**Kick-off: six-legged walking monster**

We are to develop a six-legged walking monster that a child builds from studded bricks and drives from a phone over Bluetooth. The customer sells building sets to school clubs and toy shops. Clubs take sets apart every term and reorder lost pieces, so few kinds of piece matter. It is a middle-priced toy: cost counts, but so do returns. Plan for 20,000 a year.

What it must do:

- Stay within 140 mm long, 75 mm wide and 90 mm high while walking, and weigh at most 120 g.
- Walk at 50 mm/s or more on a table, lifting each foot at least 10 mm.
- Steer both ways, and stay steady after a turn.
- Run for 20 minutes on a charge, at a nominal 3.7 V.
- Charge from 5 V through USB micro-B, preferably without being taken apart.
- Go together by hand. The cell must be out of reach without a tool.
- Let clubs use its powered parts in other models, and let pupils see what drives it.
- Survive a fall from a 0.75 m table. Pieces may come off, but none may break.
- Pass IEC 62115 for electric toys, including a leg held fast under drive.

It must fit the bricks that clubs own:

- 8 mm pitch; bricks 9.6 mm and plates 3.2 mm high
- studs 4.9 mm across and 1.8 mm high
- pin holes 4.9 mm, centred 5.8 mm above a brick's base, with 6.2 x 0.8 mm counterbores
- cross axles 4.8 mm over the tips, with 1.85 mm arms

We have a toolroom with milling and spark erosion, moulding presses up to 150 t, printers for samples and an assembly hall. Regular suppliers cover circuit boards, stampings, turned parts, springs, die castings, rubber, foam, motors, cells and packaging.

The designer's answer:

**What walking asks of the body**

At the 120 g limit the toy weighs 1.18 N. Six legs allow a tripod gait: the front and rear legs of one side stand with the middle leg of the other, and then the two sets swap. No balancing is needed as long as the centre of mass stays over the standing three.

The width limit shapes everything. Outside the body each side needs a layer of gears and a layer of legs, each one stud wide. A body six studs wide would make 80 mm and break the limit. Four studs make 64 mm, so I choose four, and the motors must fit across them.

**One motor or two**

One motor could tie all six legs together and keep them in step for good, but steering would then need a clutch or a gearbox. I use one motor a side, so the toy steers like a tracked vehicle. The price is that nothing ties the sides together, and a turn shifts their timing.

**A step longer than the crank**

The crank pin sits 5.66 mm from its axis, in a gear hole on the stud grid. The simplest leg rides on two such cranks and its foot draws a circle. That gives two steps of 11.3 mm a turn, or 38 mm/s at 100 rpm: too slow.

So each leg is the coupler of a four-bar linkage. Its top is guided by a 16 mm rocker, the crank pin holds it 40 mm lower, and the foot's centre lies another 24 mm down. The rocker's pivot sits 16 mm behind and 28.8 mm above the crank. The foot draws a loop about 18 mm long and 12 mm high, and each half turn carries the body about 17 mm. At 100 rpm that is 34 x 100 / 60 = 57 mm/s.

The crank must turn fully. The shortest and longest links add up to 45.7 mm and the other two to 48.9 mm, so it does. The rocker swings between about 20° and 74°.

**Three cranks turning the same way**

Crank gears that meshed with each other would turn opposite ways, and the middle leg would walk backwards. The three 24-tooth gears therefore stand 32 mm apart with an 8-tooth idler between neighbours. A third pinion of the same kind, on the motor, meshes with the middle gear from above.

This gives 3 to 1. Lifting the body takes at most 1.18 N x 6.2 mm per radian = 7 mN m, even with one side doing all of it. Friction may bring that to about 12, an estimate to be tested. The motor is rated at 8 mN m, so driving a crank directly would fall short; through the gears a side has 24. Stalled, it has 81 mN m, which puts 81 / 12 = 6.8 N on a tooth.

The pinions are acetal, since they turn three times as fast as the ABS gears. Their teeth are shifted out by 0.3 mm to thicken the roots, and the gears' teeth are shifted in by as much, so centres stay at 16 mm.

**Blocks that are also the frame**

One powered box would be cheaper to wire, but clubs want to reuse the drive. I make a battery block and two identical motor blocks, all 19.2 mm high, and clamp them by their studs between lower and upper rails. The lower rails carry the cranks and the upper rails the rocker pivots. A jaw plate in front and a tie plate behind join the lower rails.

The motor blocks lie across the body, outputs to opposite sides. Lengthwise, each would need a right-angle gear pair.

Inside a block, a 12 x 10 mm gear motor leaves 0.2 mm between its terminals and the end wall. An acetal coupling takes a standard cross axle. Stops 0.1 mm behind its drum take the push when a child fits the axle, so the gearbox doesn't, provided its shaft has that much end play, which I have yet to ask its maker. The cases are clear polycarbonate, so the motor can be seen.

**Power, leads and a held leg**

At rated load each motor draws 0.16 A. With 0.02 A for the radio, a 150 mAh cell lasts 0.15 / 0.34 h = 26 minutes. A slide switch cuts the drivers and radio through a transistor.

A fuse that resets itself sits on each motor's board. It holds 0.2 A and trips from 0.4 A, while a held leg draws about 0.46 A, so the margin is thin. With the cell down to 3 V the leg draws only 0.46 x 3 / 3.7 = 0.37 A, so the motor may go on heating. So the control board also measures the current of each output and switches it off above 0.25 A, between the rated 0.16 A and that 0.37 A. A starting motor briefly draws as much as a held one, so the cut-off waits; its starting delay is to be tested.

One lead runs between the top rails to the rear motor and one loops to the front motor; neither crosses a joint. Keyed plugs can't be reversed, so the legs run the right way as long as each lead is in its own output.

**Holding by hand, turning freely**

Long brick walls press 0.04 mm into a stud, and low or end walls, which are stiffer, 0.02 mm. Moulds must hold these sizes to 0.02 mm.

Crank and idler shafts are acetal pins with a 4.8 mm journal in a straight 4.9 mm rail bore, running dry. A head on the inside and a pressed-on gear outside keep them in. Leg and rocker joints use hollow snap pins with 0.2 mm of play. One pin shape serves all 18 places.

**Moulding**

A year takes 120,000 each of legs, rockers and crank gears, and 360,000 snap pins. Only injection moulding gives those numbers with repeatable grips.

Legs are cored from both faces to a 2 mm web and need two plates only. Rails need a slide from each side for their holes. Each gear's teeth lie in one half of the mould, so no parting line crosses them. Bricks are ABS.

Motors, cell, switch, sockets, headers, plugs and screws are bought.

**Building, charging and repair**

We close the three blocks. The child presses the axle pins through the lower rails, then the idlers and gears, each crank half a turn from its neighbour. Plates, blocks, leads, eyes and top rails follow, then the motor pinions, rockers and legs.

The battery block's two screws are reached from below once it is off its studs. I put its charge socket on the left side, to keep the front for the switch and the back for the outputs. In the middle of that side the front gear would stand more than 3 mm into the plug's grip, so the socket sits 7 mm further forward, where the right side has a screw. The nearest corner of a 10.6 x 8.5 mm grip is then 9.7 mm ahead of the gear's axis and 9.15 mm above it, or 13.3 mm away. The teeth reach 12.7 mm, which leaves 0.6 mm, and the leg stays about 2 mm behind the grip.

**Against the brief**

- Size: met while the two sides are in step, at 120 x 64 mm and about 81 mm at the highest point of the gait. Rearing after a turn, it can pass 90 mm in height: missed there.
- Mass: 105 g estimated, to be weighed.
- Speed: 57 mm/s worked out with the motors at 300 rpm, to be tested. The 50 mm/s asked for needs 265 rpm under load, which the motor's supplier must confirm.
- Foot lift: met while the two sides are in step, 12 mm at mid-step.
- Steering both ways: provided for by a reversible motor on each side, to be tested.
- Phone control over Bluetooth: not shown. The control board has 20 mA at 3 V for a radio controller, but its type and the phone's app have to be worked out.
- Steady after a turn: missed. With the sides half a turn apart it rocks and rears, by an estimated 35°. Sensors must tell the control board where both front cranks stand, so that it keeps the sides in step on the straight and, in a turn, halts one with its feet level while the other makes whole turns. It then steers in coarse steps; steadiness and height are to be tested.
- Run time and voltage: 26 minutes worked out, to be tested; 3.7 V met.
- Charging: met, through micro-B and without being taken apart, as the plug passes the left front gear by 0.6 mm.
- Hand building: needs no tool; the forces for a child's hands are to be tested.
- Cell behind screws, reusable blocks, visible motors: met.
- Fit with the clubs' bricks: drawn to their sizes, grips to be tested, but missed at the motor cases' wall holes. These lie 9 mm above the base, with a 0.4 mm bevel for a counterbore, and take a stud but no pin. They must be redrawn, or the customer asked to do without pins there.
- Few kinds: met, with 65 loose pieces from 14 shapes, besides the blocks and leads.
- Fall and IEC 62115: to be tested, the held leg with the cut-off fitted.
- Cost: not costed.

Two more weak spots remain. The rear rocker pivot overhangs the motor blocks by 32 mm, so a rear foot held at stall can lift its top rail off the studs. Bricks behind the rear motor block must tie the upper and lower rails together, and their hold be worked out before release. And the head is heavy: the centre of mass lies an estimated 6 mm ahead of the middle crank, and the standing feet support it only up to about 10 mm. Its place must be worked out again from weighed parts, and weight moved back if it comes out further forward.

The model that follows still lacks those bricks and my crank sensors. The sensors' kind, their place and their wiring to a new control board have to be worked out, and I hold the model's release for both.

design.py (build123d, millimetres) builds the pieces and their assembly, and ends with product, the parts list, where each made piece names the folder of its shop programs. Its other words: bodies: what moves as one, the first standing still; joins: how the copies of a body hold; joints: a tree, each at 0 in the pose drawn; loops: pins that close a linkage; couples: gears, screws, belts and cables; cables: drawn only; order: each copy with the way it comes from, and how far; show: about six seconds of the product at work; yearly: how many are made in a year; spec: the ratings, loads, sizes and flows of such a product; drives: what moves each axis; balances: it walks, flies, swims or balances. Part 1 of 2:

FILE: design.py
"""Six-legged walking monster of studded bricks: two motor blocks, a radio battery block and six four-bar legs."""
from math import acos, atan2, cos, degrees, dist, hypot, pi, radians, sin, sqrt, tan

from build123d import *


# The common 8 mm brick system: studs, pin holes and cross axles
PITCH, BRICK_H, PLATE_H = 8, 9.6, 3.2
STUD_D, STUD_H, STUD_BORE = 4.9, 1.8, 3.1
HOLE_D, HOLE_Z = 4.9, 5.8
CBORE_D, CBORE_H = 6.2, 0.8
MOUTH_OUT, MOUTH_H = 0.3, 0.2  # lead-in at each end of a pin hole; a pin's barb seats on it
AXLE_D, AXLE_ARM, AXLE_END = 4.8, 1.85, 0.4
PLAY = 0.1  # each face stands this far inside its cell of the grid
GRIP = 0.04  # a brick's long, springy walls press this far into a stud; this needs moulds that hold gripping sizes to 0.02
GRIP_H = 2  # straight band that grips
LIGHT_GRIP = 0.02  # the same for end walls, a plate's low walls, closed hubs and sockets, which are stiffer
TUBE_D = PITCH * sqrt(2) - STUD_D + LIGHT_GRIP
POST_D = PITCH - STUD_D - 2 * LIGHT_GRIP  # the solid posts under a one-wide piece have no spring, so they only locate it
TUBE_BORE = 4.3  # 4.9 leaves too thin a wall
ROOF = 1.2
DRAFT = 0.6
SLOPE = tan(radians(DRAFT))
LEAD_IN = 0.3
THICK = PITCH - 2 * PLAY  # a beam or rail, along its holes
BORE_L = THICK - 2 * CBORE_H
RAIL_BOSS_R = 3.4

# Legs and rockers
BEAM_W, BEAM_RING_R, BEAM_SIDE, BEAM_WEB, BEAM_EDGE_R = 7.4, 3.6, 1.1, 2, 0.2
LEG_HOLES, LEG_CRANK_HOLE, ROCKER_HOLES = 9, 6, 3

# Pins
PIN_D, PIN_BORE = HOLE_D - 0.2, 3
PIN_L = 7.7  # middle of the collar to the tip
COLLAR_D, COLLAR_L = 6, 1.6
BARB, BARB_BACK, BARB_LEAD = 0.4, 0.25, 0.35  # height, length of the steep back, fall of the long lead-in: about 19 N in and 21 N out
SLIT_W, SLIT_L = 1.4, 5.5
GATE_FLAT = PIN_D / 2 + BARB  # a flat on a collar or head keeps the gate's scar off the counterbore
HEAD_L, AXLE_BORE, AXLE_BORE_L = 0.75, 2.6, 6.8  # an axle pin's head and its coring

# Gears
MODULE, PRESSURE_ANGLE, SHIFT, BACKLASH = 1, 20, 0.3, 0.2
TIP_ROUND = 0.05
GEAR_TEETH, GEAR_TIP_R, GEAR_ROOT_R = 24, 12.7, 10.5
GEAR_FACE, GEAR_RIM_R, GEAR_WEB, GEAR_BOSS_D, HUB_D = 4, 8.8, 1.6, 6.7, 7.4
GEAR_GRIP_L = 5  # the straight part of its cross hole
GATE_LAND_Y, GATE_SUNK = 2, 0.5  # a sunk land on the hub keeps the gate's scar off the leg and the rail
PINION_TEETH, PINION_TIP_R, PINION_ROOT_R, PINION_FACE = 8, 5.3, 3.05, 5.6
PINION_L = THICK - CBORE_H  # the middle legs pass over the motors' pinions
CENTRES = MODULE * (GEAR_TEETH + PINION_TEETH) / 2
RATIO = GEAR_TEETH / PINION_TEETH

# Face
EYE_D, EYE_RISE, EYE_SOCKET_H = 10.2, 3.8, 6.4
EYE_BORE, EYE_RIBS, EYE_RIB_ARC = 5.2, 3, 20
FANG_D, FANG_TIP_R, FANG_HEIGHTS = 5.2, 0.5, (8.2, 5.8)

# Both blocks
BLOCK_H = 2 * BRICK_H
WALL = 1.1
CEILING = BLOCK_H - WALL
LIP_T = 1.1
BOARD_T = 0.8

# Two-pin ports and plugs of the 2 mm header series
PORT_PITCH, PORT_PIN, PORT_BAR = 2, 0.5, 1.5
PORT_OUT, PORT_TAIL = 8, 2
ANGLED_OUT, ANGLED_FOOT, ANGLED_H = 3, 1.6, 2.2
PLUG_L, PLUG_KEY = 9, 1  # a square key runs the whole length of one narrow side
WINDOW_W, WINDOW_H = 4.4, 3
KEYWAY_W = PLUG_KEY + 4 * PLAY  # too narrow for the plug's plain side

# Battery block, about the middle of its underside
BATTERY_W, BATTERY_R, BATTERY_EDGE_R = 4 * PITCH - 2 * PLAY, 3.9, 0.4
BATTERY_LIP_H = 1.5
STEP_X, STEP_Y, STEP_Z = -PITCH, PITCH, 13.2  # the step for the outputs ends short of the far corner
OUTPUTS = [(-1.5 * PITCH, k * PITCH) for k in (-1.5, -0.5, 0.5)]  # spare, front motor, rear motor
GUARD_T, GUARD_Z, GUARD_YS = 1.3, 18.9, [(-13.3, -2.4), (2.4, STEP_Y + 0.5)]  # walls that stop a reversed plug's key above the pins
BOARD_W, BOARD_R, BOARD_Z = 28.8, 2.4, 7.6
BOARD_TOP = BOARD_Z + BOARD_T
SCREWS = [(1.5 * PITCH, -1.5 * PITCH), (-1.5 * PITCH, 1.5 * PITCH)]
SCREW_D, SCREW_L, SCREW_HEAD_D, SCREW_HEAD_H, SCREW_SEAT = 1.7, 6, 3.2, 1.4, 5.9
SCREW_HOLE, SCREW_PILOT, SCREW_BOSS_D, SCREW_WELL_D = 2, 1.35, 3.8, 3.4
RESTS, REST_D = [(12, 12), (7, 11), (-12, -8), (-12, 0), (-1, -11)], 2  # posts under the board, one of them under the charge socket
USB_X, USB_W, USB_H, USB_L, USB_SHEET = 7, 7.4, 2.4, 5, 0.25  # USB micro-B socket
USB_Y = BOARD_W / 2 + 0.2
# On the left, whose front corner has no screw, and so far forward that a plug's 10.6 x 8.5 grip passes the front gear by 0.6
USB_FLARE, USB_OVERHANG, USB_NOTCH_W = 0.3, 0.7, 8.6  # the flared mouth hangs over a notch in the board's edge
USB_NOTCH = [(USB_X + way * (USB_NOTCH_W / 2 + wider), y) for way, wider, y in
             ((1, 0.5, BOARD_W / 2), (-1, 0.5, BOARD_W / 2), (-1, 0, USB_Y - USB_OVERHANG), (1, 0, USB_Y - USB_OVERHANG))]
USB_BEVEL, SIDE_BEVEL_DEEP = 0.8, 0.6
CHARGE_LAMP_X, CHARGE_LAMP_Z, LAMP_HOLE, LAMP_BEVEL_D = -0.5, 10, 1.4, 2.4
SWITCH_WINDOW = (6.4, 4.4)
PANEL_W, PANEL_H, PANEL_DEEP = 11.6, 10.9, 0.15  # the sunk panel round the switch
DISH_H, DISH_Z, DISH_DEEP = 7.6, 10.2, 0.65  # the finger dish in it
SWITCH_L, SWITCH_H, SWITCH_DEEP, SWITCH_TRAVEL = 8.6, 4.4, 4.5, 2
LEVER_W, LEVER_T, LEVER_OUT = 2, 1.5, 1
SWITCH_X = BATTERY_W / 2 - WALL - 0.3 - LEVER_OUT - SWITCH_DEEP / 2
SWITCH_Z = BOARD_TOP + SWITCH_H / 2
KNOB_W, KNOB_H, KNOB_OUT = 3, 4, 1.4  # the slider's knob ends on the edge of the block's cell of the grid
SLIDER_W, SLIDER_UP, SLIDER_T = 9.2, 3.4, 1  # its flange behind the wall
SWITCH_PINS, SWITCH_LEGS, SWITCH_HOLES = (-2, 0, 2), (-4.1, 4.1), (0.9, 1.5)
PORT_HOLE = 0.8
CELL_T, CELL_W, CELL_L, CELL_GUARD, CELL_GUARD_T, CELL_X = 5, 15, 26.5, 4.5, 3.6, 0.9
CELL_Z = CEILING - CELL_T
CELL_PLAY, CELL_RIB_T, CELL_RIB_L, CELL_STOPS = 0.25, 1, 16, (-4, 4)  # the cell's pocket under the roof
PAD_L, PAD_W, PAD_T, PAD_R, PAD_Y = 14, 12, 6, 1.5, 2  # squeezed to 4.7, it holds the cell in its pocket and lets it swell
CELL_SOCKET_AT, CELL_PITCH = (11, -7.3), 1.2  # beside the cell, where a finger reaches it
CELL_SOCKET, CELL_PLUG, CELL_BLADE = (4.3, 5.4, 1.4), (3.3, 4.2, 1.1), (1, 0.3, 1.1)  # JST ACH

# Motor block, about the middle of its underside, output toward +x
CASE_L, CASE_W = 4 * PITCH - 2 * PLAY, 2 * PITCH - 2 * PLAY
CASE_HOLE_Z = PLATE_H + HOLE_Z
CASE_BEVEL_DEEP = 0.4  # a flat counterbore would leave too thin a wall
OUTPUT_Z = sqrt(CENTRES ** 2 - PITCH ** 2) - (BRICK_H - HOLE_Z)  # the pinion meshes one stud off the crank
MOTOR_W, MOTOR_H, GEARBOX_L, CAN_L, GEARBOX_PLATE = 12, 10, 9, 12, 1
MOTOR_FRONT, MIDDLE_PLATE, TERMINAL_Y, TERMINAL_L = 7.6, 3, 4, 1.1
SHAFT_D, SHAFT_FLAT, SHAFT_L, MOTOR_BOSS_D, MOTOR_BOSS_H = 3, 2.5, 3.5, 4, 0.7
COUPLING_X, COUPLING_L, COUPLING_HUB_D = 8.5, 7.4, 7
DRUM_D, DRUM_FROM, DRUM_TO, DRUM_WALL = 11.2, 0.5, 5.9, 0.9
SOCKET_FROM = 2.7
NOSE_BORE, NOSE_SLOT_W = COUPLING_HUB_D + 0.3, 9.2
RIB_T = 1.1
STOP_X = COUPLING_X + DRUM_FROM - PLAY  # stops behind the drum take the push on an axle off the gearbox
CASE_STUD_BORE = 2.7  # a thinner wall won't fill in polycarbonate
BASE_LIP_L, BASE_LIP_W = CASE_L - 2 * (WALL + PLAY), CASE_W - 2 * (WALL + PLAY)
SADDLE_XS, SADDLE_TOP = (MOTOR_FRONT - GEARBOX_L - RIB_T / 2 - 2 * PLAY, -11), 7.5
HOOK_W, HOOK_Z, HOOK_OUT = 3, 4.3, 0.5
HOOKS = [(x, y) for x in (-PITCH, PITCH) for y in (-1, 1)]
MOTOR_BOARD_X, MOTOR_BOARD_W = (-14.3, 3.3), 12.8
PEGS, PEG_D = [(-5.5, -4.4), (-5.5, 4.4)], 1.6  # the motor under the headers keeps the board on them
PORT_INSET = WALL + 0.2 + ANGLED_OUT  # outer face to the header's bar
PORT_Z = CEILING - BOARD_T - PORT_PITCH / 2
MOTOR_PORTS = [(0, PORT_INSET - CASE_W / 2, -90), (0, CASE_W / 2 - PORT_INSET, 90), (PORT_INSET - CASE_L / 2, 0, 180)]  # x, y, heading
MOTOR_PADS = [(-13.1, -5.1), (-13.1, 5.1)]  # red, black

# Linkage. x = 0 on the middle crank; angles run from forward toward up
NEAR, FAR = -1, 1
SIDES = {NEAR: "right", FAR: "left"}
STATIONS = {"rear": -2 * CENTRES, "middle": 0, "front": 2 * CENTRES}
CRANK_R = hypot(PITCH / 2, PITCH / 2)
COUPLER_L, FOOT_L = (LEG_CRANK_HOLE - 1) * PITCH, (LEG_HOLES - LEG_CRANK_HOLE) * PITCH
ROCKER_L = (ROCKER_HOLES - 1) * PITCH
PIVOT_BACK, PIVOT_UP = 2 * PITCH, BRICK_H + BLOCK_H
RAIL_Y, GEAR_Y, LEG_Y = 1.5 * PITCH, 2.5 * PITCH, 3.5 * PITCH
DRIVE_AXLE_L = GEAR_Y - THICK / 2 + PINION_L - COUPLING_X - SOCKET_FROM
# Tripod timing: each crank opposes its neighbours and the one across. Nothing ties the two sides: steering shifts them, and out of step it rocks and rears.
TIMING = 230
PHASES = {(side, station): TIMING - (180 if (side == FAR) != (station == "middle") else 0) for side in SIDES for station in STATIONS}


def step(start, length, angle):
    return start[0] + length * cos(radians(angle)), start[1] + length * sin(radians(angle))


def bearing(start, end):
    return degrees(atan2(end[1] - start[1], end[0] - start[0]))


def four_bar(phase, crank=(0, 0)):
    """Crank pin, rocker pivot, top pin and the foot's hole, each as (x, z)."""
    pin = step(crank, CRANK_R, phase)
    pivot = crank[0] - PIVOT_BACK, crank[1] + PIVOT_UP
    span = dist(pin, pivot)
    top = step(pivot, ROCKER_L, bearing(pivot, pin) + degrees(acos((ROCKER_L ** 2 + span ** 2 - COUPLER_L ** 2) / (2 * ROCKER_L * span))))
    return pin, pivot, top, step(pin, FOOT_L, bearing(top, pin))


# Levels above the floor and places along the body
CRANK_Z = BEAM_W / 2 - min(four_bar(phase)[3][1] for phase in PHASES.values())
LOWER_Z = CRANK_Z - HOLE_Z
DECK_Z = LOWER_Z + BRICK_H
TOP_Z = DECK_Z + BLOCK_H
TOP_RAIL_STUDS, TOP_RAIL_X, LOWER_RAIL_STUDS = 12, -PITCH, 10
HEAD_X, FANG_X, EYE_X = 5 * PITCH, 7.5 * PITCH, 6.5 * PITCH
TIE_X, SPACER_X = -4 * PITCH, -3 * PITCH

BASE = (Align.CENTER, Align.CENTER, Align.MIN)
HANG = (Align.CENTER, Align.CENTER, Align.MAX)


# Features that the pieces share

def grid(nx, ny):
    return [((i - (nx - 1) / 2) * PITCH, (j - (ny - 1) / 2) * PITCH) for i in range(nx) for j in range(ny)]


def stud(bore=0):
    with BuildPart() as knob:
        Cylinder(STUD_D / 2, STUD_H, align=BASE)
        chamfer(knob.edges().sort_by(Axis.Z)[-1], 0.2)
        if bore:
            Cylinder(bore / 2, STUD_H, align=BASE, mode=Mode.SUBTRACT)
    return knob.part


def underside(nx, ny, depth, corner=0):
    """The room under a brick. Walls and tubes grip the studs in a straight band and have draft above it."""
    rise = depth - GRIP_H
    size = [(n - 1) * PITCH + STUD_D - 2 * grip for n, grip in ((nx, LIGHT_GRIP), (ny, GRIP if rise > 0 else LIGHT_GRIP))]
    with BuildPart() as room:
        with BuildSketch() as mouth:
            RectangleRounded(*size, corner) if corner else Rectangle(*size)
        extrude(amount=GRIP_H)
        if rise > 0:
            extrude(room.faces().sort_by(Axis.Z)[-1], amount=rise, taper=DRAFT)
        if min(nx, ny) > 1:
            with BuildSketch(Plane.XZ) as wall:
                rim = [(TUBE_BORE / 2, GRIP_H), (TUBE_BORE / 2, 0), (TUBE_D / 2, 0), (TUBE_D / 2, GRIP_H)]
                root = [(TUBE_D / 2 + 2 * rise * SLOPE, depth), (TUBE_BORE / 2 - 2 * rise * SLOPE, depth)] if rise > 0 else []
                Polygon(*rim, *root, align=None)
            tube = revolve(axis=Axis.Z, mode=Mode.PRIVATE)
            with Locations(*grid(nx - 1, ny - 1)):
                add(tube, mode=Mode.SUBTRACT)
        else:
            with Locations(*grid(nx - 1, 1)):
                Cylinder(POST_D / 2, min(depth, HOLE_Z - 2.5), align=BASE, mode=Mode.SUBTRACT)
    return room.part


def brick(nx, ny, height, stud_bore=0):
    with BuildPart() as piece:
        with BuildSketch():
            Rectangle(nx * PITCH - 2 * PLAY, ny * PITCH - 2 * PLAY)
        extrude(amount=height, taper=DRAFT)
        add(underside(nx, ny, height - ROOF), mode=Mode.SUBTRACT)
        with Locations(*[(x, y, height) for x, y in grid(nx, ny)]):
            add(stud(stud_bore))
    return piece.part


def pin_hole(length=THICK, slope=SLOPE):
    """A pin hole along z, narrowest in its middle, with a lead-in and a counterbore at each end."""
    with BuildPart() as hole:
        with BuildSketch(Plane.XZ):
            half = [(HOLE_D / 2 + (BORE_L / 2 - MOUTH_H) * slope, BORE_L / 2 - MOUTH_H), (HOLE_D / 2 + MOUTH_OUT, BORE_L / 2), (CBORE_D / 2, BORE_L / 2),
                    (CBORE_D / 2 + (length - BORE_L) / 2 * SLOPE, length / 2), (0, length / 2)]
            Polygon((HOLE_D / 2, 0), *half, *[(r, -z) for r, z in reversed(half)], align=None)
        revolve(axis=Axis.Z)
    return hole.part


def cross(along_x, along_y, arm):
    """A cross with round tips, so far across them each way."""
    with BuildSketch() as section:
        for across, turn in ((along_x, 0), (along_y, 90)):
            with BuildSketch(mode=Mode.PRIVATE) as bar:
                Circle(across / 2)
                Rectangle(2 * across, arm, rotation=turn, mode=Mode.INTERSECT)
            add(bar.sketch)
        fillet(section.vertices().sort_by_distance((0, 0, 0))[:4], 0.4)
    return section.sketch


def cross_bar(sizes, levels):
    """A cross along z through levels (z, how far each face stands out there)."""
    with BuildPart() as bar:
        for z, out in levels:
            with BuildSketch(Plane.XY.offset(z)):
                add(cross(*[size + 2 * out for size in sizes]))
        loft(ruled=True)
    return bar.part


def cross_axle(start, end):
    """A cross axle along z, with tips and flanks chamfered at both ends."""
    return cross_bar((AXLE_D, AXLE_D, AXLE_ARM), [(start, -AXLE_END), (start + AXLE_END, 0), (end - AXLE_END, 0), (end, -AXLE_END)])


def cross_hole(levels):
    """The hole for a cross axle. It drives by the flanks and grips only two tips, so that the hub springs oval:
    a crank gear or the coupling takes about 15 N to push, a pinion 6."""
    return cross_bar((AXLE_D - 2 * LIGHT_GRIP, AXLE_D + 3 * LIGHT_GRIP, AXLE_ARM + LIGHT_GRIP), levels)


def pin_end():
    """The half of a pin that snaps into a hole, up from z = 0: a shank with two springy barbed arms."""
    r, seat = PIN_D / 2, PITCH / 2 + BORE_L / 2 - MOUTH_H - 0.03
    with BuildPart() as end:
        Cylinder(r, seat + BARB_BACK / 2, align=BASE)
        with BuildSketch(Plane.XZ):
            Polygon((0, seat), (r - BARB - 0.03, seat), (r, seat + BARB_BACK), (r - BARB_LEAD, PIN_L), (0, PIN_L), align=None)
        barb = revolve(axis=Axis.Z, mode=Mode.PRIVATE)
        for way, keep in ((1, Keep.BOTTOM), (-1, Keep.TOP)):
            with Locations((0, way * BARB)):
                add(split(barb, Plane.XZ, keep, mode=Mode.PRIVATE))
        with BuildSketch(Plane.YZ):
            with Locations((0, PIN_L)):
                SlotOverall(2 * SLIT_L, SLIT_W, rotation=90)
        extrude(amount=PIN_D, both=True, mode=Mode.SUBTRACT)
    return end.part


def gear_outline(teeth, shift, tip, root, inset=0):
    """Involute teeth with rounded tips, the first on +x, thinned all round by the inset."""
    angle, tip, root = radians(PRESSURE_ANGLE), tip - inset, root - inset
    base = MODULE * teeth / 2 * cos(angle)

    def flank(r, side):
        roll = acos(min(1, base / r))
        half = (pi / 2 + 2 * shift * tan(angle) - BACKLASH / 2 / MODULE) / teeth + tan(angle) - angle - tan(roll) + roll - inset / base
        return step((0, 0), r, side * degrees(half))

    radii = [base + (tip - TIP_ROUND - base) * k / 4 for k in range(5)]
    with BuildSketch() as tooth:
        with BuildLine():
            Polyline(flank(base, 1), flank(root - 0.3, 1), flank(root - 0.3, -1), flank(base, -1))
            for side in (-1, 1):
                Spline(*[flank(r, side) for r in radii])
            ThreePointArc(flank(radii[-1], -1), (tip, 0), flank(radii[-1], 1))
        make_face()
    with BuildSketch() as outline:
        Circle(root)
        with PolarLocations(0, teeth):
            add(tooth.sketch)
    return outline.sketch


# Legs, gears and pins

def beam(holes):
    """A beam along x with its first hole on the origin, cored out between the holes from both faces."""
    length, depth = (holes - 1) * PITCH, (THICK - BEAM_WEB) / 2
    with BuildPart() as pocket:
        with BuildSketch():
            Rectangle(PITCH - 2, BEAM_W - 2 * BEAM_SIDE)
        extrude(amount=-depth, taper=DRAFT)
        with GridLocations(PITCH, 0, 2, 1):
            Cone(BEAM_RING_R + depth * SLOPE, BEAM_RING_R, depth, align=HANG, mode=Mode.SUBTRACT)
    with BuildPart() as piece:
        with BuildSketch():
            with Locations((length / 2, 0)):
                SlotCenterToCenter(length, BEAM_W)
        extrude(amount=THICK / 2, taper=DRAFT)
        fillet(piece.edges().group_by(Axis.Z)[-1], BEAM_EDGE_R)
        with Locations(*[(k * PITCH, 0) for k in range(holes)]):
            add(pin_hole(), mode=Mode.SUBTRACT)
        with Locations(*[((k + 0.5) * PITCH, 0, THICK / 2) for k in range(holes - 1)]):
            add(pocket.part, mode=Mode.SUBTRACT)
        mirror(about=Plane.XY)
    return piece.part


def make_leg():
    return beam(LEG_HOLES)


def make_rocker():
    return beam(ROCKER_HOLES)


def make_crank_gear():
    with BuildPart() as gear:
        for z, inset in ((-GEAR_FACE / 2, GEAR_FACE * SLOPE), (GEAR_FACE / 2, 0)):  # the teeth draw from one side
            with BuildSketch(Plane.XY.offset(z)):
                add(gear_outline(GEAR_TEETH, -SHIFT, GEAR_TIP_R, GEAR_ROOT_R, inset))
        loft(ruled=True)
        Cylinder(GEAR_RIM_R, GEAR_FACE, mode=Mode.SUBTRACT)
        Cylinder(GEAR_RIM_R, GEAR_WEB)
        with Locations(*grid(2, 2)):  # four bosses, as long as a pin's shank
            Cylinder(GEAR_BOSS_D / 2, BORE_L)
        Cylinder(HUB_D / 2, THICK)  # the hub stands above them, and bears on the rail
        with Locations(*grid(2, 2)):
            add(pin_hole(), mode=Mode.SUBTRACT)
        half = [(GEAR_GRIP_L / 2, 0), (THICK / 2 - MOUTH_H, LIGHT_GRIP), (THICK / 2, MOUTH_H)]
        add(cross_hole([(-z, out) for z, out in reversed(half)] + half), mode=Mode.SUBTRACT)
        with Locations((0, GATE_LAND_Y, THICK / 2)):
            Box(HUB_D, HUB_D, GATE_SUNK, align=(Align.CENTER, Align.MIN, Align.MAX), mode=Mode.SUBTRACT)
    return gear.part


def make_pinion():
    """About the middle of its cell of the grid. Toward -z the teeth step down to the stubs that bear on the rail."""
    back, teeth = -THICK / 2, gear_outline(PINION_TEETH, SHIFT, PINION_TIP_R, PINION_ROOT_R)
    with BuildPart() as pinion:
        with BuildSketch(Plane.XY.offset(back + CBORE_H)):
            add(teeth)
        extrude(amount=PINION_FACE)
        with BuildSketch(Plane.XY.offset(back)):
            add(teeth)
            Circle(HUB_D / 2, mode=Mode.INTERSECT)
        extrude(amount=CBORE_H)
        with Locations((0, 0, back + CBORE_H + PINION_FACE)):
            Cylinder(PINION_ROOT_R, PINION_L - CBORE_H - PINION_FACE, align=BASE)
        add(cross_hole([(back, LEAD_IN), (back + LEAD_IN, 0), (back + PINION_L, 0)]), mode=Mode.SUBTRACT)
    return pinion.part


def collar(length):
    """Up from z = 0, with a flat for the gate toward +y."""
    with BuildPart() as ring:
        Cylinder(COLLAR_D / 2, length, align=BASE)
        split(bisect_by=Plane.ZX.offset(GATE_FLAT), keep=Keep.BOTTOM)
    return ring.part


def make_leg_pin():
    with BuildPart() as pin:
        add(pin_end())
        add(collar(COLLAR_L / 2))
        mirror(about=Plane.XY)
        Cylinder(PIN_BORE / 2, 2 * PIN_L, mode=Mode.SUBTRACT)
    return pin.part


def make_pivot_pin():
    return make_leg_pin()


def make_axle_pin():
    """Goes through a rail, whose middle is z = 0, from the inside: the head lies in the counterbore, and a gear goes on the cross down to the unslit journal."""
    head, shoulder = -THICK / 2, PITCH - THICK / 2
    with BuildPart() as pin:
        add(cross_axle(0, shoulder + PINION_L))
        with Locations((0, 0, head)):
            add(collar(HEAD_L))
            Cylinder(AXLE_D / 2, shoulder - head, align=BASE)
            Cone(AXLE_BORE / 2 + AXLE_BORE_L * SLOPE, AXLE_BORE / 2, AXLE_BORE_L, align=BASE, mode=Mode.SUBTRACT)
    return pin.part


def make_drive_axle():
    return cross_axle(0, DRIVE_AXLE_L)


# Frame and face

def rail(studs):
    """A one-wide brick with a pin hole between each two studs."""
    rise = BRICK_H - HOLE_Z - ROOF / 2
    root = RAIL_BOSS_R + rise * SLOPE
    with BuildPart() as piece:
        add(brick(studs, 1, BRICK_H, STUD_BORE))
        with BuildSketch(Plane.XZ):
            with Locations(*[(x, HOLE_Z) for x, _ in grid(studs - 1, 1)]):
                Circle(RAIL_BOSS_R)
                Polygon((-RAIL_BOSS_R, 0), (RAIL_BOSS_R, 0), (root, rise), (-root, rise), align=None)
        extrude(amount=BORE_L / 2, both=True)
        with Locations(*[Location((x, 0, HOLE_Z), (90, 0, 0)) for x, _ in grid(studs - 1, 1)]):
            add(pin_hole(slope=0), mode=Mode.SUBTRACT)  # straight, for an axle runs in it
    return piece.part


def make_top_rail():
    return rail(TOP_RAIL_STUDS)


def make_lower_rail():
    return rail(LOWER_RAIL_STUDS)


def make_jaw_plate():
    return brick(6, 4, PLATE_H)


def make_tie_plate():
    return brick(2, 4, PLATE_H)


def make_spacer_brick():
    return brick(4, 2, BRICK_H)


def fang(height):
    with BuildPart() as tooth:
        with BuildSketch(Plane.XZ):
            with BuildLine():
                shoulder = (FANG_TIP_R, height - FANG_TIP_R / 2)
                Polyline((0, height), (0, 0), (FANG_D / 2, 0))
                TangentArc((FANG_D / 2, 0), shoulder, tangent=(-0.04, 1))
                TangentArc((0, height), shoulder, tangent=(1, 0))
            make_face()
        revolve(axis=Axis.Z)
    return tooth.part


def make_fang_tile():
    with BuildPart() as tile:
        with BuildSketch():
            Rectangle(2 * PITCH - 2 * PLAY, THICK)
        extrude(amount=PLATE_H, taper=DRAFT)
        add(underside(2, 1, GRIP_H), mode=Mode.SUBTRACT)
        for (x, y), height in zip(grid(2, 1), FANG_HEIGHTS):
            with Locations((x, y, PLATE_H)):
                add(fang(height))
            with Locations((x, y, GRIP_H)):
                Cone(1.5, 0.7, ROOF + 0.55 * height, align=BASE, mode=Mode.SUBTRACT)  # cored from below
    return tile.part


def make_eye():
    """A ball about the origin. Three ribs in its socket grip a stud with about 15 N."""
    r, grip, roof = EYE_BORE / 2, STUD_D / 2 - LIGHT_GRIP, EYE_SOCKET_H - EYE_RISE
    with BuildPart() as rib:
        with BuildSketch(Plane.XZ):
            Polygon((grip + LEAD_IN, -EYE_RISE), (r + LEAD_IN, -EYE_RISE + LEAD_IN), (r + LEAD_IN, roof - 2), (grip + 0.05, roof - 2), (grip, GRIP_H - EYE_RISE), (grip, LEAD_IN - EYE_RISE), align=None)
        revolve(axis=Axis.Z, revolution_arc=EYE_RIB_ARC)
    with BuildPart() as eye:
        with BuildSketch(Plane.XZ):
            with BuildLine():
                rim = (sqrt(EYE_D ** 2 / 4 - EYE_RISE ** 2), -EYE_RISE)
                ThreePointArc(rim, (EYE_D / 2, 0), (0, EYE_D / 2))
                Polyline((0, EYE_D / 2), (0, roof), (r - 1.2, roof), (r - 0.3, roof - 1), (r, GRIP_H - EYE_RISE), (r, LEAD_IN - EYE_RISE), (r + LEAD_IN, -EYE_RISE), rim)
            make_face()
        revolve(axis=Axis.Z)
        with PolarLocations(0, EYE_RIBS):
            add(rib.part)
    return eye.part


# Battery block

def battery_room():
    with BuildPart() as room:
        with BuildSketch(Plane.XY.offset(PLATE_H)):
            RectangleRounded(BATTERY_W - 2 * WALL, BATTERY_W - 2 * WALL, BATTERY_R - WALL)
        extrude(amount=CEILING - PLATE_H, taper=DRAFT)
        with BuildSketch(Plane.XY.offset(STEP_Z - WALL)):
            with Locations((STEP_X + WALL, STEP_Y + WALL)):
                Rectangle(BATTERY_W, BATTERY_W, align=Align.MAX)
        extrude(amount=BLOCK_H, taper=-DRAFT, mode=Mode.SUBTRACT)
    return room.part


def usb_outline(margin):
    """The USB micro-B shell, about its middle, grown by a margin."""
    w, h, corner = USB_W / 2 + margin, USB_H / 2 + margin, 0.9 + margin / 2
    with BuildSketch() as outline:
        Polygon((-w, h), (-w, -0.1 - margin / 3), (corner - w, -h), (w - corner, -h), (w, -0.1 - margin / 3), (w, h), align=None)
        fillet(outline.vertices(), 0.4 + margin)
    return outline.sketch


def side_openings():
    """Charge socket and charge lamp, each with a bevelled mouth, cut from the left side."""
    usb, lamp, face = (USB_X, BOARD_TOP + USB_H / 2), (CHARGE_LAMP_X, CHARGE_LAMP_Z), BATTERY_W / 2
    with BuildPart() as cut:
        for out, margin in ((face - 2 * WALL, USB_FLARE + PLAY), (face - SIDE_BEVEL_DEEP, USB_FLARE + PLAY), (face, USB_BEVEL), (2 * face, USB_BEVEL)):
            with BuildSketch(Plane.XZ.offset(-out)):
                with Locations(usb):
                    add(usb_outline(margin))
        loft(ruled=True)
        for out, d in ((face - 2 * WALL, LAMP_HOLE), (face - SIDE_BEVEL_DEEP, LAMP_HOLE), (face, LAMP_BEVEL_D), (2 * face, LAMP_BEVEL_D)):
            with BuildSketch(Plane.XZ.offset(-out)):
                with Locations(lamp):
                    Circle(d / 2)
        loft(ruled=True)
    return cut.part


def switch_opening():
    """The slider's window, at the bottom of a finger dish in a sunk panel."""
    face = BATTERY_W / 2
    with BuildPart() as cut:
        for x, z, size in ((face - 2 * WALL, SWITCH_Z, SWITCH_WINDOW), (face - DISH_DEEP, SWITCH_Z, SWITCH_WINDOW), (face, DISH_Z, (PANEL_W - 2 * PLAY, DISH_H))):
            with BuildSketch(Plane.YZ.offset(x)):
                with Locations((0, z)):
                    RectangleRounded(*size, 0.3)
        loft(ruled=True)
        with BuildSketch(Plane.XZ):
            floor = face - PANEL_DEEP
            with Locations((floor, PLATE_H)):
                Polygon((0, 0), (floor, 0), (floor, PANEL_H), (-PANEL_H * SLOPE, PANEL_H), align=None)
        extrude(amount=PANEL_W / 2, both=True)
    return cut.part


def plug_window():
    """The opening for a plug, with its keyway toward +x."""
    with BuildSketch() as window:
        Rectangle(WINDOW_W, WINDOW_H)
        Rectangle(WINDOW_W / 2 + PLUG_KEY, KEYWAY_W, align=(Align.MIN, Align.CENTER))
    return window.sketch


def output_wells():
    with BuildPart() as wells:
        with BuildSketch(Plane.XY.offset(STEP_Z)):
            with Locations(*OUTPUTS):
                add(plug_window())
        extrude(amount=-WALL)
    return wells.part


def cell_rib(length, thick):
    """Hangs from z = 0 with its face on x = 0, toward -x, and a lead-in for the cell."""
    with BuildPart() as rib:
        with BuildSketch():
            Rectangle(thick, length, align=(Align.MIN, Align.CENTER))
        extrude(amount=-CELL_T, taper=DRAFT)
        chamfer(rib.edges().group_by(Axis.Z)[0].sort_by(Axis.X)[0], 0.5)
    return rib.part


def make_battery_cover():
    with BuildPart() as cover:
        with BuildSketch(Plane.XY.offset(PLATE_H)):
            RectangleRounded(BATTERY_W, BATTERY_W, BATTERY_R)
        extrude(amount=BLOCK_H - PLATE_H, taper=DRAFT)
        fillet(cover.edges().group_by(Axis.Z)[-1], BATTERY_EDGE_R)
        with BuildSketch(Plane.XY.offset(STEP_Z)):
            with Locations((STEP_X, STEP_Y)):
                Rectangle(BATTERY_W, BATTERY_W, align=Align.MAX)
        extrude(amount=BLOCK_H, taper=-DRAFT, mode=Mode.SUBTRACT)
        with BuildSketch(Plane.XY.offset(STEP_Z)):
            for start, end in GUARD_YS:
                with Locations((OUTPUTS[0][0] - (WINDOW_W + GUARD_T) / 2, (start + end) / 2)):
                    Rectangle(GUARD_T, end - start)
        extrude(amount=GUARD_Z - STEP_Z, taper=DRAFT)
        add(battery_room(), mode=Mode.SUBTRACT)
        with Locations((CELL_X + CELL_W / 2 + CELL_PLAY, 0, CEILING)):  # between the cell and the switch; the step's wall is the pocket's other side
            add(cell_rib(CELL_RIB_L, CELL_RIB_T))
        with Locations(*[Location((CELL_X + x, end * (CELL_L / 2 + CELL_PLAY), CEILING), (0, 0, 90 * end)) for x in CELL_STOPS for end in (-1, 1)]):
            add(cell_rib(CELL_RIB_T, 2 * CELL_RIB_T))
        with Locations(*[(x, y, BLOCK_H) for x, y in grid(4, 4) if x > STEP_X or y > STEP_Y]):
            add(stud())
        with Locations(*[(x, y, BOARD_TOP) for x, y in SCREWS]):  # screw bosses
            Cone(SCREW_BOSS_D / 2 - 0.2, SCREW_BOSS_D / 2 - 0.1, CEILING - BOARD_TOP, align=BASE)
            Cone(SCREW_PILOT / 2, SCREW_PILOT / 2 - 0.06, SCREW_L, align=BASE, mode=Mode.SUBTRACT)
        add([side_openings(), switch_opening(), output_wells()], mode=Mode.SUBTRACT)
    return cover.part


def screw_wells():
    with BuildPart() as wells:
        with Locations(*[(x, y, GRIP_H) for x, y in SCREWS]):
            Cone(SCREW_WELL_D / 2 + 0.05, SCREW_WELL_D / 2, SCREW_SEAT - GRIP_H, align=BASE)
            Cylinder(SCREW_HOLE / 2, BOARD_Z - GRIP_H, align=BASE)
    return wells.part


def make_battery_base():
    lip_w, lip_r = BATTERY_W - 2 * (WALL + PLAY), BATTERY_R - WALL - PLAY
    with BuildPart() as base:
        with BuildSketch():
            RectangleRounded(BATTERY_W, BATTERY_W, BATTERY_R)
        extrude(amount=PLATE_H, taper=DRAFT)
        add(underside(4, 4, GRIP_H, corner=STUD_D / 2 - LIGHT_GRIP), mode=Mode.SUBTRACT)
        with BuildSketch(Plane.XY.offset(PLATE_H)):  # the lip that locates the cover
            RectangleRounded(lip_w, lip_w, lip_r)
            RectangleRounded(lip_w - 2 * LIP_T, lip_w - 2 * LIP_T, lip_r - LIP_T, mode=Mode.SUBTRACT)
            with Locations(*SCREWS):
                Circle(lip_r)
        extrude(amount=BATTERY_LIP_H)
        with Locations(*[(x, y, PLATE_H + BATTERY_LIP_H) for x, y in SCREWS]):
            Cone(lip_r, lip_r - 0.05, BOARD_Z - PLATE_H - BATTERY_LIP_H, align=BASE)
        with Locations(*[(x, y, PLATE_H) for x, y in RESTS]):
            Cone(REST_D / 2, REST_D / 2 - 0.1, BOARD_Z - PLATE_H, align=BASE)
        add(screw_wells(), mode=Mode.SUBTRACT)
    return base.part


def make_control_board():
    with BuildPart() as board:
        with BuildSketch():
            RectangleRounded(BOARD_W, BOARD_W, BOARD_R)
            with Locations(*SCREWS):
                Circle(SCREW_HOLE / 2, mode=Mode.SUBTRACT)
            with Locations(*OUTPUTS):
                with GridLocations(PORT_PITCH, 0, 2, 1):
                    Circle(PORT_HOLE / 2, mode=Mode.SUBTRACT)
            Polygon(*USB_NOTCH, align=None, mode=Mode.SUBTRACT)
            for places, d in zip((SWITCH_PINS, SWITCH_LEGS), SWITCH_HOLES):
                with Locations(*[(SWITCH_X, y) for y in places]):
                    Circle(d / 2, mode=Mode.SUBTRACT)
        extrude(amount=BOARD_T)
    return board.part


def make_cell_pad():
    with BuildPart() as pad:
        with BuildSketch():
            RectangleRounded(PAD_L, PAD_W, PAD_R)
        extrude(amount=PAD_T)
    return pad.part


def make_cell():
    with BuildPart() as cell:
        with Locations((-CELL_GUARD / 2, 0)):
            Box(CELL_L - CELL_GUARD, CELL_W, CELL_T, align=BASE)
        fillet(cell.edges().filter_by(Axis.X), 0.3 * CELL_T)
        with Locations(((CELL_L - CELL_GUARD) / 2, 0, CELL_T / 2)):
            Box(CELL_GUARD, CELL_W - 1.5, CELL_GUARD_T)  # protection board under tape
    return cell.part


def make_cell_socket():
    """Open upward for the plug, and toward -x for its wires, which keys it; three blades stand in it."""
    with BuildPart() as socket:
        Box(*CELL_SOCKET, align=BASE)
        with Locations((-CELL_SOCKET[0] / 2, 0, CELL_SOCKET[2])):
            Box(CELL_PLUG[0] + PLAY, CELL_PLUG[1] + PLAY, CELL_PLUG[2], align=(Align.MIN, Align.CENTER, Align.MAX), mode=Mode.SUBTRACT)
        with GridLocations(0, CELL_PITCH, 1, 3):
            Box(*CELL_BLADE, align=BASE)
    return socket.part


def make_cell_plug():
    """As it lies in its socket."""
    with BuildPart() as plug:
        with Locations((-CELL_SOCKET[0] / 2, 0, CELL_SOCKET[2])):
            Box(*CELL_PLUG, align=(Align.MIN, Align.CENTER, Align.MAX))
        with GridLocations(0, CELL_PITCH, 1, 3):
            Box(CELL_BLADE[0] - GRIP, CELL_BLADE[1] - GRIP, CELL_BLADE[2] + PLAY, align=BASE, mode=Mode.SUBTRACT)
    return plug.part


def make_charge_socket():
    """Flared mouth on y = 0, facing -y."""
    with BuildPart() as socket:
        for depth, inset, mode in ((USB_L, 0, Mode.ADD), (3.6, USB_SHEET, Mode.SUBTRACT)):
            for y, margin in ((0, USB_FLARE), (2 * USB_FLARE, 0), (depth, 0)):
                with BuildSketch(Plane.XZ.offset(-y)):
                    with Locations((0, USB_H / 2)):
                        add(usb_outline(margin - inset))
            loft(ruled=True, mode=mode)
        with Locations((0, USB_OVERHANG, USB_H / 2 + 0.3)):
            Box(5, 3, 0.6, align=(Align.CENTER, Align.MIN, Align.CENTER))  # tongue
    return socket.part


def make_switch_body():
    """Lever toward -y, sliding along x."""
    with BuildPart() as body:
        Box(SWITCH_L, SWITCH_DEEP, SWITCH_H, align=BASE)
        with Locations((0, -SWITCH_DEEP / 2, SWITCH_H / 2)):
            Box(LEVER_W + SWITCH_TRAVEL, 2, LEVER_T + 0.2, mode=Mode.SUBTRACT)
        with Locations(*[(x, 0) for x in SWITCH_PINS]):
            Box(0.6, 0.4, 2.5, align=HANG)
        with Locations(*[(x, 0) for x in SWITCH_LEGS]):
            Box(0.3, 1.1, 2.5, align=HANG)
    return body.part


def make_switch_lever():
    with BuildPart() as lever:
        with Locations((-SWITCH_TRAVEL / 2, -SWITCH_DEEP / 2 - LEVER_OUT, SWITCH_H / 2)):
            Box(LEVER_W, LEVER_OUT + 0.95, LEVER_T, align=(Align.CENTER, Align.MIN, Align.CENTER))
    return lever.part


def make_switch_slider():
    """Knob toward +z, sliding along x. Its flange is captive between the wall and the switch, whose lever comes up into the notch from -y."""
    foot, half = PLAY - SWITCH_H / 2, (LEVER_W + PLAY) / 2
    with BuildPart() as slider:
        with Locations((0, foot)):
            Box(SLIDER_W, SLIDER_UP - foot, SLIDER_T, align=(Align.CENTER, Align.MIN, Align.MIN))
        with BuildSketch(Plane.XY.offset(SLIDER_T)):
            Rectangle(KNOB_W, KNOB_H)
        extrude(amount=KNOB_OUT, taper=DRAFT)
        fillet(slider.edges().group_by(Axis.Z)[-1], 0.3)
        with BuildSketch():
            side = [(half + LEAD_IN, foot), (half, foot + 2 * LEAD_IN), (half, LEVER_T / 2 + PLAY)]
            Polygon(*side, *[(-x, y) for x, y in reversed(side)], align=None)
        extrude(amount=SLIDER_T, mode=Mode.SUBTRACT)
    return slider.part


def make_output_pins():
    with BuildPart() as pins:
        with Locations(*[(k * PORT_PITCH / 2, 0, -PORT_TAIL) for k in (-1, 1)]):
            Box(PORT_PIN, PORT_PIN, PORT_TAIL + PORT_BAR + PORT_OUT, align=BASE)
    return pins.part


def make_output_header():
    with BuildPart() as bar:
        Box(2 * PORT_PITCH, PORT_PITCH, PORT_BAR, align=BASE)
        add(make_output_pins(), mode=Mode.SUBTRACT)
    return bar.part


def make_plug():
    """Nose on z = 0, key toward +x."""
    with BuildPart() as plug:
        Box(2 * PORT_PITCH, PORT_PITCH, PLUG_L, align=BASE)
        chamfer(plug.edges().group_by(Axis.Z)[0], LEAD_IN)
        with Locations((PORT_PITCH, 0, LEAD_IN)):
            Box(2 * PLUG_KEY, PLUG_KEY, PLUG_L - LEAD_IN, align=BASE)
        with GridLocations(PORT_PITCH, 0, 2, 1):
            Box(PORT_PIN - GRIP, PORT_PIN - GRIP, PORT_OUT + 0.2, align=BASE, mode=Mode.SUBTRACT)
    return plug.part


def make_case_screw():
    with BuildPart() as screw:
        with BuildSketch(Plane.XZ):
            r, head = SCREW_D / 2, SCREW_HEAD_D / 2
            Polygon((0, -SCREW_L), (0.15, -SCREW_L), (r, 0.8 * SCREW_D - SCREW_L), (r, 0), (head, 0), (head, 0.8), (1.1, SCREW_HEAD_H), (0, SCREW_HEAD_H), align=None)
        revolve(axis=Axis.Z)
        with Locations((0, 0, SCREW_HEAD_H)):
            Box(1.6, 0.4, 0.8, align=HANG, mode=Mode.SUBTRACT)
            Box(0.4, 1.6, 0.8, align=HANG, mode=Mode.SUBTRACT)
    return screw.part


# Motor block

def case_room():
    with BuildPart() as room:
        with BuildSketch(Plane.XY.offset(PLATE_H)):
            Rectangle(CASE_L - 2 * WALL, CASE_W - 2 * WALL)
        extrude(amount=CEILING - PLATE_H, taper=DRAFT)
    return room.part


def stud_hole(face):
    """A bevelled hole along z, through a wall whose outside is at `face`. The motor lies close behind it, so it takes a stud and no pin."""
    with BuildPart() as hole:
        with BuildSketch(Plane.XZ):
            Polygon((0, 0), (HOLE_D / 2, 0), (HOLE_D / 2, face - CASE_BEVEL_DEEP), (CBORE_D / 2, face), (CBORE_D / 2, 3 * face), (0, 3 * face), align=None)
        revolve(axis=Axis.Z)
    return hole.part


def case_side_openings():
    """Three stud holes, the port's window and two windows for the hooks, through both long walls."""
    with BuildPart() as cut:
        with Locations(*[Location((x, 0, CASE_HOLE_Z), (turn, 0, 0)) for x, _ in grid(3, 1) for turn in (-90, 90)]):
            add(stud_hole(CASE_W / 2))
        with BuildSketch(Plane.XZ):
            with Locations((0, PORT_Z)):
                add(plug_window())
            with Locations(*[(x, HOOK_Z - PLAY) for x, y in HOOKS if y > 0]):
                Rectangle(HOOK_W + 0.4, 1.2, align=(Align.CENTER, Align.MIN))
        extrude(amount=2 * CASE_W, both=True)
    return cut.part


def case_end_openings():
    with BuildPart() as cut:
        with Locations(Location((0, 0, CASE_HOLE_Z), (0, -90, 0))):
            add(stud_hole(CASE_L / 2))
        with BuildSketch(Plane.YZ):
            with Locations((0, PORT_Z)):
                add(plug_window())
        extrude(amount=-1.5 * CASE_L)
    return cut.part


def nose_slot():
    """The upper half of the coupling's bearing, open downward."""
    with BuildPart() as slot:
        with BuildSketch(Plane.YZ.offset(CASE_L / 2 - 2 * WALL)):
            with Locations((0, OUTPUT_Z)):
                Circle(NOSE_BORE / 2)
                Trapezoid(NOSE_SLOT_W + 0.3, OUTPUT_Z - PLATE_H, 89, align=(Align.CENTER, Align.MAX))
        extrude(amount=2 * WALL)
    return slot.part


def make_motor_case():
    motor_top = OUTPUT_Z + MOTOR_H / 2 + PLAY
    with BuildPart() as case:
        with BuildSketch(Plane.XY.offset(PLATE_H)):
            Rectangle(CASE_L, CASE_W)
        extrude(amount=BLOCK_H - PLATE_H, taper=DRAFT)
        add(case_room(), mode=Mode.SUBTRACT)
        add([case_side_openings(), case_end_openings(), nose_slot()], mode=Mode.SUBTRACT)
        with Locations(*[(x, y, BLOCK_H) for x, y in grid(4, 2)]):
            add(stud(CASE_STUD_BORE))
        with BuildSketch(Plane.XY.offset(CEILING)):  # a rib arches over the gearbox's middle plate
            with Locations((MOTOR_FRONT - MIDDLE_PLATE - GEARBOX_PLATE / 2, 0)):
                Rectangle(RIB_T + 0.2, CASE_W - WALL)
        extrude(amount=CASE_HOLE_Z - CEILING, taper=DRAFT)
        with BuildSketch(Plane.YZ.offset(PITCH / 4)):
            with Locations((0, motor_top)):
                Trapezoid(MOTOR_W + 0.2, MOTOR_H, 90 - DRAFT, align=(Align.CENTER, Align.MAX))
        extrude(amount=PITCH / 2, mode=Mode.SUBTRACT)
        with BuildSketch(Plane.XY.offset(CEILING)):  # a stop before the gearbox
            with Locations((STOP_X, 0)):
                Rectangle(STOP_X - MOTOR_FRONT - PLAY / 2, CASE_W - WALL, align=(Align.MAX, Align.CENTER))
        extrude(amount=motor_top - 1 - CEILING, taper=DRAFT)
        with Locations(*[(x, y, CEILING) for x, y in PEGS]):
            Cylinder(PEG_D / 2 + LIGHT_GRIP, BOARD_T + 0.3, align=HANG)
            with Locations((0, 0, -BOARD_T - 0.3)):
                Cone(PEG_D / 2 - LEAD_IN, PEG_D / 2 + LIGHT_GRIP, 0.5, align=HANG)
    return case.part


def can_outline():
    with BuildSketch() as outline:
        Circle(MOTOR_W / 2)
        Rectangle(2 * MOTOR_W, MOTOR_H, mode=Mode.INTERSECT)
    return outline.sketch


def make_motor_base():
    lip_l, lip_w, lip_top = BASE_LIP_L, BASE_LIP_W, OUTPUT_Z - MOTOR_H / 2
    with BuildPart() as base:
        with BuildSketch():
            Rectangle(CASE_L, CASE_W)
        extrude(amount=PLATE_H, taper=DRAFT)
        add(underside(4, 2, GRIP_H), mode=Mode.SUBTRACT)
        with BuildSketch(Plane.XY.offset(PLATE_H)):  # lip, open where the coupling turns
            Rectangle(lip_l, lip_w)
            Rectangle(lip_l - 2 * LIP_T, lip_w - 2 * LIP_T, mode=Mode.SUBTRACT)
            with Locations((lip_l / 2, 0)):
                Rectangle(3 * LIP_T, lip_w - 2 * LIP_T, mode=Mode.SUBTRACT)
        extrude(amount=lip_top - PLATE_H)
        with BuildSketch(Plane.XY.offset(PLATE_H)):  # saddles; the first also stops the gearbox
            with Locations(*[(x, 0) for x in SADDLE_XS]):
                Rectangle(RIB_T + 0.1, lip_w - 0.2)
        extrude(amount=SADDLE_TOP - PLATE_H, taper=DRAFT)
        with BuildSketch(Plane.YZ):
            with Locations((0, OUTPUT_Z)):
                add(can_outline())
        extrude(amount=MOTOR_FRONT - CASE_L / 2 - 5, mode=Mode.SUBTRACT)
        with Locations((MOTOR_FRONT, 0, PLATE_H)):  # a rest under the gearbox and a stop before it
            Box(2 * (STOP_X - MOTOR_FRONT), lip_w - LIP_T, lip_top - PLATE_H, align=BASE)
        with Locations(((MOTOR_FRONT + STOP_X) / 2, 0, lip_top)):
            Box(STOP_X - MOTOR_FRONT, lip_w - 2 * LIP_T, 1, align=BASE)
        with BuildSketch(Plane.XY.offset(PLATE_H)):  # tongue with the lower half of the coupling's bearing
            with Locations((CASE_L / 2 - 0.05, 0)):
                Rectangle(WALL + 0.05, NOSE_SLOT_W, align=(Align.MAX, Align.CENTER))
        extrude(amount=OUTPUT_Z - PLATE_H, taper=DRAFT)
        with Locations(Location((CASE_L / 2, 0, OUTPUT_Z), (0, 90, 0))):
            Cylinder(NOSE_BORE / 2, 4 * WALL, mode=Mode.SUBTRACT)
        for x, y in HOOKS:
            with BuildSketch(Plane.YZ.offset(x)):
                Polygon((y * lip_w / 2, HOOK_Z), (y * (lip_w / 2 + HOOK_OUT), HOOK_Z), (y * lip_w / 2, lip_top), align=None)
            extrude(amount=HOOK_W / 2, both=True)
    return base.part


def make_coupling():
    """Pressed on the motor's flatted shaft at z = 0; its nose takes a cross axle, and the drum the end thrust both ways."""
    hub, drum, web = COUPLING_HUB_D / 2, DRUM_D / 2, DRUM_TO - 1.2
    with BuildPart() as coupling:
        with BuildSketch(Plane.XZ):
            Polygon((0, 0), (hub - 0.1, 0), (hub, web), (drum - DRUM_WALL - 0.1, web), (drum - DRUM_WALL, DRUM_FROM), (drum, DRUM_FROM), (drum - 0.1, DRUM_TO),
                    (hub, DRUM_TO), (hub, COUPLING_L - LEAD_IN), (hub - LEAD_IN, COUPLING_L), (0, COUPLING_L), align=None)
        revolve(axis=Axis.Z)
        with BuildSketch():
            Circle(SHAFT_D / 2 - GRIP)
            with Locations((0, SHAFT_FLAT - SHAFT_D / 2 - GRIP)):
                Rectangle(SHAFT_D, SHAFT_D, align=(Align.CENTER, Align.MIN), mode=Mode.SUBTRACT)
        extrude(amount=SOCKET_FROM, mode=Mode.SUBTRACT)
        Cone(SHAFT_D / 2 + LEAD_IN, SHAFT_D / 2 - 0.6, LEAD_IN + 0.6, align=BASE, mode=Mode.SUBTRACT)
        add(cross_hole([(SOCKET_FROM, 0), (COUPLING_L - LEAD_IN, 0), (COUPLING_L, LEAD_IN)]), mode=Mode.SUBTRACT)
    return coupling.part


def make_motor_board():
    """Lies face down under the roof of the case, so its y is the case's -y."""
    with BuildPart() as board:
        with BuildSketch():
            with Locations((sum(MOTOR_BOARD_X) / 2, 0)):
                RectangleRounded(MOTOR_BOARD_X[1] - MOTOR_BOARD_X[0], MOTOR_BOARD_W, 1)
            with Locations(*PEGS):
                Circle(PEG_D / 2, mode=Mode.SUBTRACT)
        extrude(amount=BOARD_T)
    return board.part

def make_port_pins():
    """Surface-mounted, pointing to +x from the bar's face on x = 0."""
    low, high = (PORT_PITCH - PORT_PIN) / 2, (PORT_PITCH + PORT_PIN) / 2
    knee, heel = -PORT_BAR - 0.1, -PORT_BAR - ANGLED_FOOT
    with BuildPart() as pins:
        for y in (-PORT_PITCH / 2, PORT_PITCH / 2):
            with BuildSketch(Plane.XZ.offset(y)):
                Polygon((ANGLED_OUT, low), (ANGLED_OUT, high), (knee - PORT_PIN, high), (knee - PORT_PIN, PORT_PIN), (heel, PORT_PIN), (heel, 0), (knee, 0), (knee, low), align=None)
            extrude(amount=PORT_PIN / 2, both=True)
            with Locations((-PORT_BAR / 2, y, PORT_PITCH / 2)):
                Box(PORT_BAR / 3, 2 * PORT_PIN, PORT_PIN)  # swaged ears hold it in the bar
    return pins.part


def make_port_header():
    with BuildPart() as bar:
        Box(PORT_BAR, 2 * PORT_PITCH, ANGLED_H, align=(Align.MAX, Align.CENTER, Align.MIN))
        add(make_port_pins(), mode=Mode.SUBTRACT)
    return bar.part


def make_gear_motor():
    """The gearbox's front lies on z = 0, the shaft points to +z."""
    back = -GEARBOX_L - CAN_L
    with BuildPart() as motor:
        with Locations((0, 0, 0), (0, 0, -MIDDLE_PLATE), (0, 0, GEARBOX_PLATE - GEARBOX_L)):
            Box(MOTOR_W, MOTOR_H, GEARBOX_PLATE, align=HANG)
        with Locations(*[(k * (MOTOR_W / 2 - 1.1), -k * (MOTOR_H / 2 - 1.1)) for k in (-1, 1)]):
            Cylinder(1, GEARBOX_L, align=HANG)  # posts between the plates
        with Locations((-2.4, -1.8, -4), (2.4, 1.8, -6)):
            Cylinder(2.9, 2, align=HANG)  # middle gears
        Cylinder(MOTOR_BOSS_D / 2, MOTOR_BOSS_H, align=BASE)
        Cylinder(SHAFT_D / 2 + 0.03, 6, mode=Mode.SUBTRACT)
        with BuildSketch(Plane.XY.offset(-GEARBOX_L)):
            add(can_outline())
        extrude(amount=-CAN_L)
        with Locations((0, 0, back)):
            Cylinder(MOTOR_BOSS_D / 2, MOTOR_BOSS_H, align=HANG)  # rear bearing
            with GridLocations(2 * TERMINAL_Y, 0, 2, 1):
                Box(0.4, 1.8, TERMINAL_L, align=HANG)
    return motor.part


def make_motor_shaft():
    with BuildPart() as shaft:
        with Locations((0, 0, -2.9)):
            Cylinder(SHAFT_D / 2, SHAFT_L + 2.9, align=BASE)
        with Locations((0, SHAFT_FLAT - SHAFT_D / 2, MOTOR_BOSS_H)):
            Box(SHAFT_D, SHAFT_D, SHAFT_L, align=(Align.CENTER, Align.MIN, Align.MIN), mode=Mode.SUBTRACT)
        with BuildSketch(Plane.XY.offset(-2.9)):  # the last gear
            Circle(3.3)
            with PolarLocations(3.5, 22):
                Rectangle(0.9, 0.5)
        extrude(amount=1.8)
    return shaft.part


# Places

def upright(point, side, out, angle=0):
    """At (x, z), out from the middle plane on that side, with z pointing outward and x at the angle."""
    return Location(Plane((point[0], side * out, point[1]), x_dir=(cos(radians(angle)), 0, sin(radians(angle))), z_dir=(0, side, 0)))


def meshed(gear, phase, pinion):
    """The angle at which a pinion has a gap opposite a tooth of the crank gear."""
    way = bearing(gear, pinion)
    return way + 180 - 180 / PINION_TEETH + RATIO * (way - phase)


class Leg:
    def __init__(self, side, station):
        self.side, self.station, self.name = side, station, f"{SIDES[side]} {station}"
        self.phase, self.crank = PHASES[side, station], (STATIONS[station], CRANK_Z)
        self.pin, self.pivot, self.top, self.foot = four_bar(self.phase, self.crank)


class Pinion:
    def __init__(self, side, name, centre):
        self.side, self.name, self.centre = side, f"{SIDES[side]} {name}", centre
        self.angle = meshed((0, CRANK_Z), PHASES[side, "middle"], centre)


LEGS = [Leg(side, station) for side, station in PHASES]
IDLERS = [Pinion(side, f"{end} idler", (STATIONS[end] / 2, CRANK_Z)) for side in SIDES for end in ("rear", "front")]
MOTORS = [Pinion(side, "motor", (side * PITCH, DECK_Z + OUTPUT_Z)) for side in SIDES]
BATTERY = Pos(HEAD_X, 0, DECK_Z)
BLOCKS = [Pos(m.centre[0], 0, DECK_Z) * Rot(0, 0, 90 * m.side) for m in MOTORS]
CELL = BATTERY * Pos(CELL_X, 0, CELL_Z) * Rot(0, 0, -90)
CELL_PORT = BATTERY * Pos(*CELL_SOCKET_AT, BOARD_TOP)
SWITCH = BATTERY * Pos(SWITCH_X, 0, BOARD_TOP) * Rot(0, 0, 90)
SLIDER = SWITCH * Pos(-SWITCH_TRAVEL / 2, -SWITCH_DEEP / 2 - PLAY, SWITCH_H / 2) * Rot(90, 0, 0)
OUTPUT_PLACES = [BATTERY * Pos(x, y, BOARD_TOP) for x, y in OUTPUTS]
PORT_PLACES = [block * Pos(x, y, CEILING - BOARD_T) * Rot(0, 0, heading) * Rot(180, 0, 0) for block in BLOCKS for x, y, heading in MOTOR_PORTS]
# Rear motor's lead at the battery and at the motor, then the front motor's
PLUGS = [place for output, port in ((OUTPUT_PLACES[2], PORT_PLACES[0]), (OUTPUT_PLACES[1], PORT_PLACES[3]))
         for place in (output * Pos(0, 0, PORT_BAR), port * Pos(0, 0, PORT_PITCH / 2) * Rot(-90, 90, 0))]

if __name__ == "__main__":
    leg, rocker, crank_gear, pinion = make_leg(), make_rocker(), make_crank_gear(), make_pinion()
    leg_pin, axle_pin, drive_axle = make_leg_pin(), make_axle_pin(), make_drive_axle()
    top_rail, lower_rail, fang_tile, eye = make_top_rail(), make_lower_rail(), make_fang_tile(), make_eye()
    motor_case, motor_base, motor_board, coupling = make_motor_case(), make_motor_base(), make_motor_board(), make_coupling()
    gear_motor, motor_shaft, port_header, port_pins = make_gear_motor(), make_motor_shaft(), make_port_header(), make_port_pins()
    output_header, output_pins, plug, case_screw = make_output_header(), make_output_pins(), make_plug(), make_case_screw()
    assembly = Compound(children=[
        Pos(HEAD_X, 0, LOWER_Z - PLATE_H) * make_jaw_plate(),  # Jaw plate-1
        Pos(TIE_X, 0, LOWER_Z - PLATE_H) * make_tie_plate(),  # Tie plate-1
        Pos(SPACER_X, 0, LOWER_Z) * make_spacer_brick(),  # Spacer brick-1
        *[Pos(0, side * RAIL_Y, LOWER_Z) * lower_rail for side in SIDES],  # Lower rail
        *[Pos(TOP_RAIL_X, side * RAIL_Y, TOP_Z) * top_rail for side in SIDES],  # Top rail
        *[Pos(FANG_X, side * PITCH, LOWER_Z) * Rot(0, 0, -90 * side) * fang_tile for side in SIDES],  # Fang tile
        *[Pos(EYE_X, side * RAIL_Y, TOP_Z + EYE_RISE) * eye for side in SIDES],  # Eye
        BATTERY * make_battery_base(),  # Battery base-1
        BATTERY * make_battery_cover(),  # Battery cover-1
        BATTERY * Pos(0, 0, BOARD_Z) * make_control_board(),  # Control board-1
        CELL * make_cell(),  # Cell-1
        BATTERY * Pos(CELL_X, PAD_Y, BOARD_TOP) * Rot(0, 0, 90) * make_cell_pad(),  # Cell pad-1
        CELL_PORT * make_cell_socket(),  # Cell socket-1
        CELL_PORT * make_cell_plug(),  # Cell plug-1
        BATTERY * Pos(USB_X, USB_Y, BOARD_TOP) * Rot(0, 0, 180) * make_charge_socket(),  # Charge socket-1
        SWITCH * make_switch_body(),  # Switch body-1
        SWITCH * make_switch_lever(),  # Switch lever-1
        SLIDER * make_switch_slider(),  # Switch slider-1
        *[place * output_header for place in OUTPUT_PLACES],  # Output header
        *[place * output_pins for place in OUTPUT_PLACES],  # Output pins
        *[BATTERY * Pos(x, y, SCREW_SEAT) * Rot(180, 0, 0) * case_screw for x, y in SCREWS],  # Case screw
        *[block * motor_base for block in BLOCKS],  # Motor base
        *[block * motor_case for block in BLOCKS],  # Motor case
        *[block * Pos(0, 0, CEILING) * Rot(180, 0, 0) * motor_board for block in BLOCKS],  # Motor board
        *[place * port_header for place in PORT_PLACES],  # Port header
        *[place * port_pins for place in PORT_PLACES],  # Port pins
        *[place * plug for place in PLUGS],  # Plug
        *[upright(m.centre, m.side, MOTOR_FRONT) * gear_motor for m in MOTORS],  # Gear motor
        *[upright(m.centre, m.side, MOTOR_FRONT, m.angle) * motor_shaft for m in MOTORS],  # Motor shaft
        *[upright(m.centre, m.side, COUPLING_X, m.angle) * coupling for m in MOTORS],  # Coupling
        *[upright(m.centre, m.side, COUPLING_X + SOCKET_FROM, m.angle) * drive_axle for m in MOTORS],  # Drive axle
        *[upright(p.centre, p.side, GEAR_Y, p.angle) * pinion for p in IDLERS + MOTORS],  # Pinion
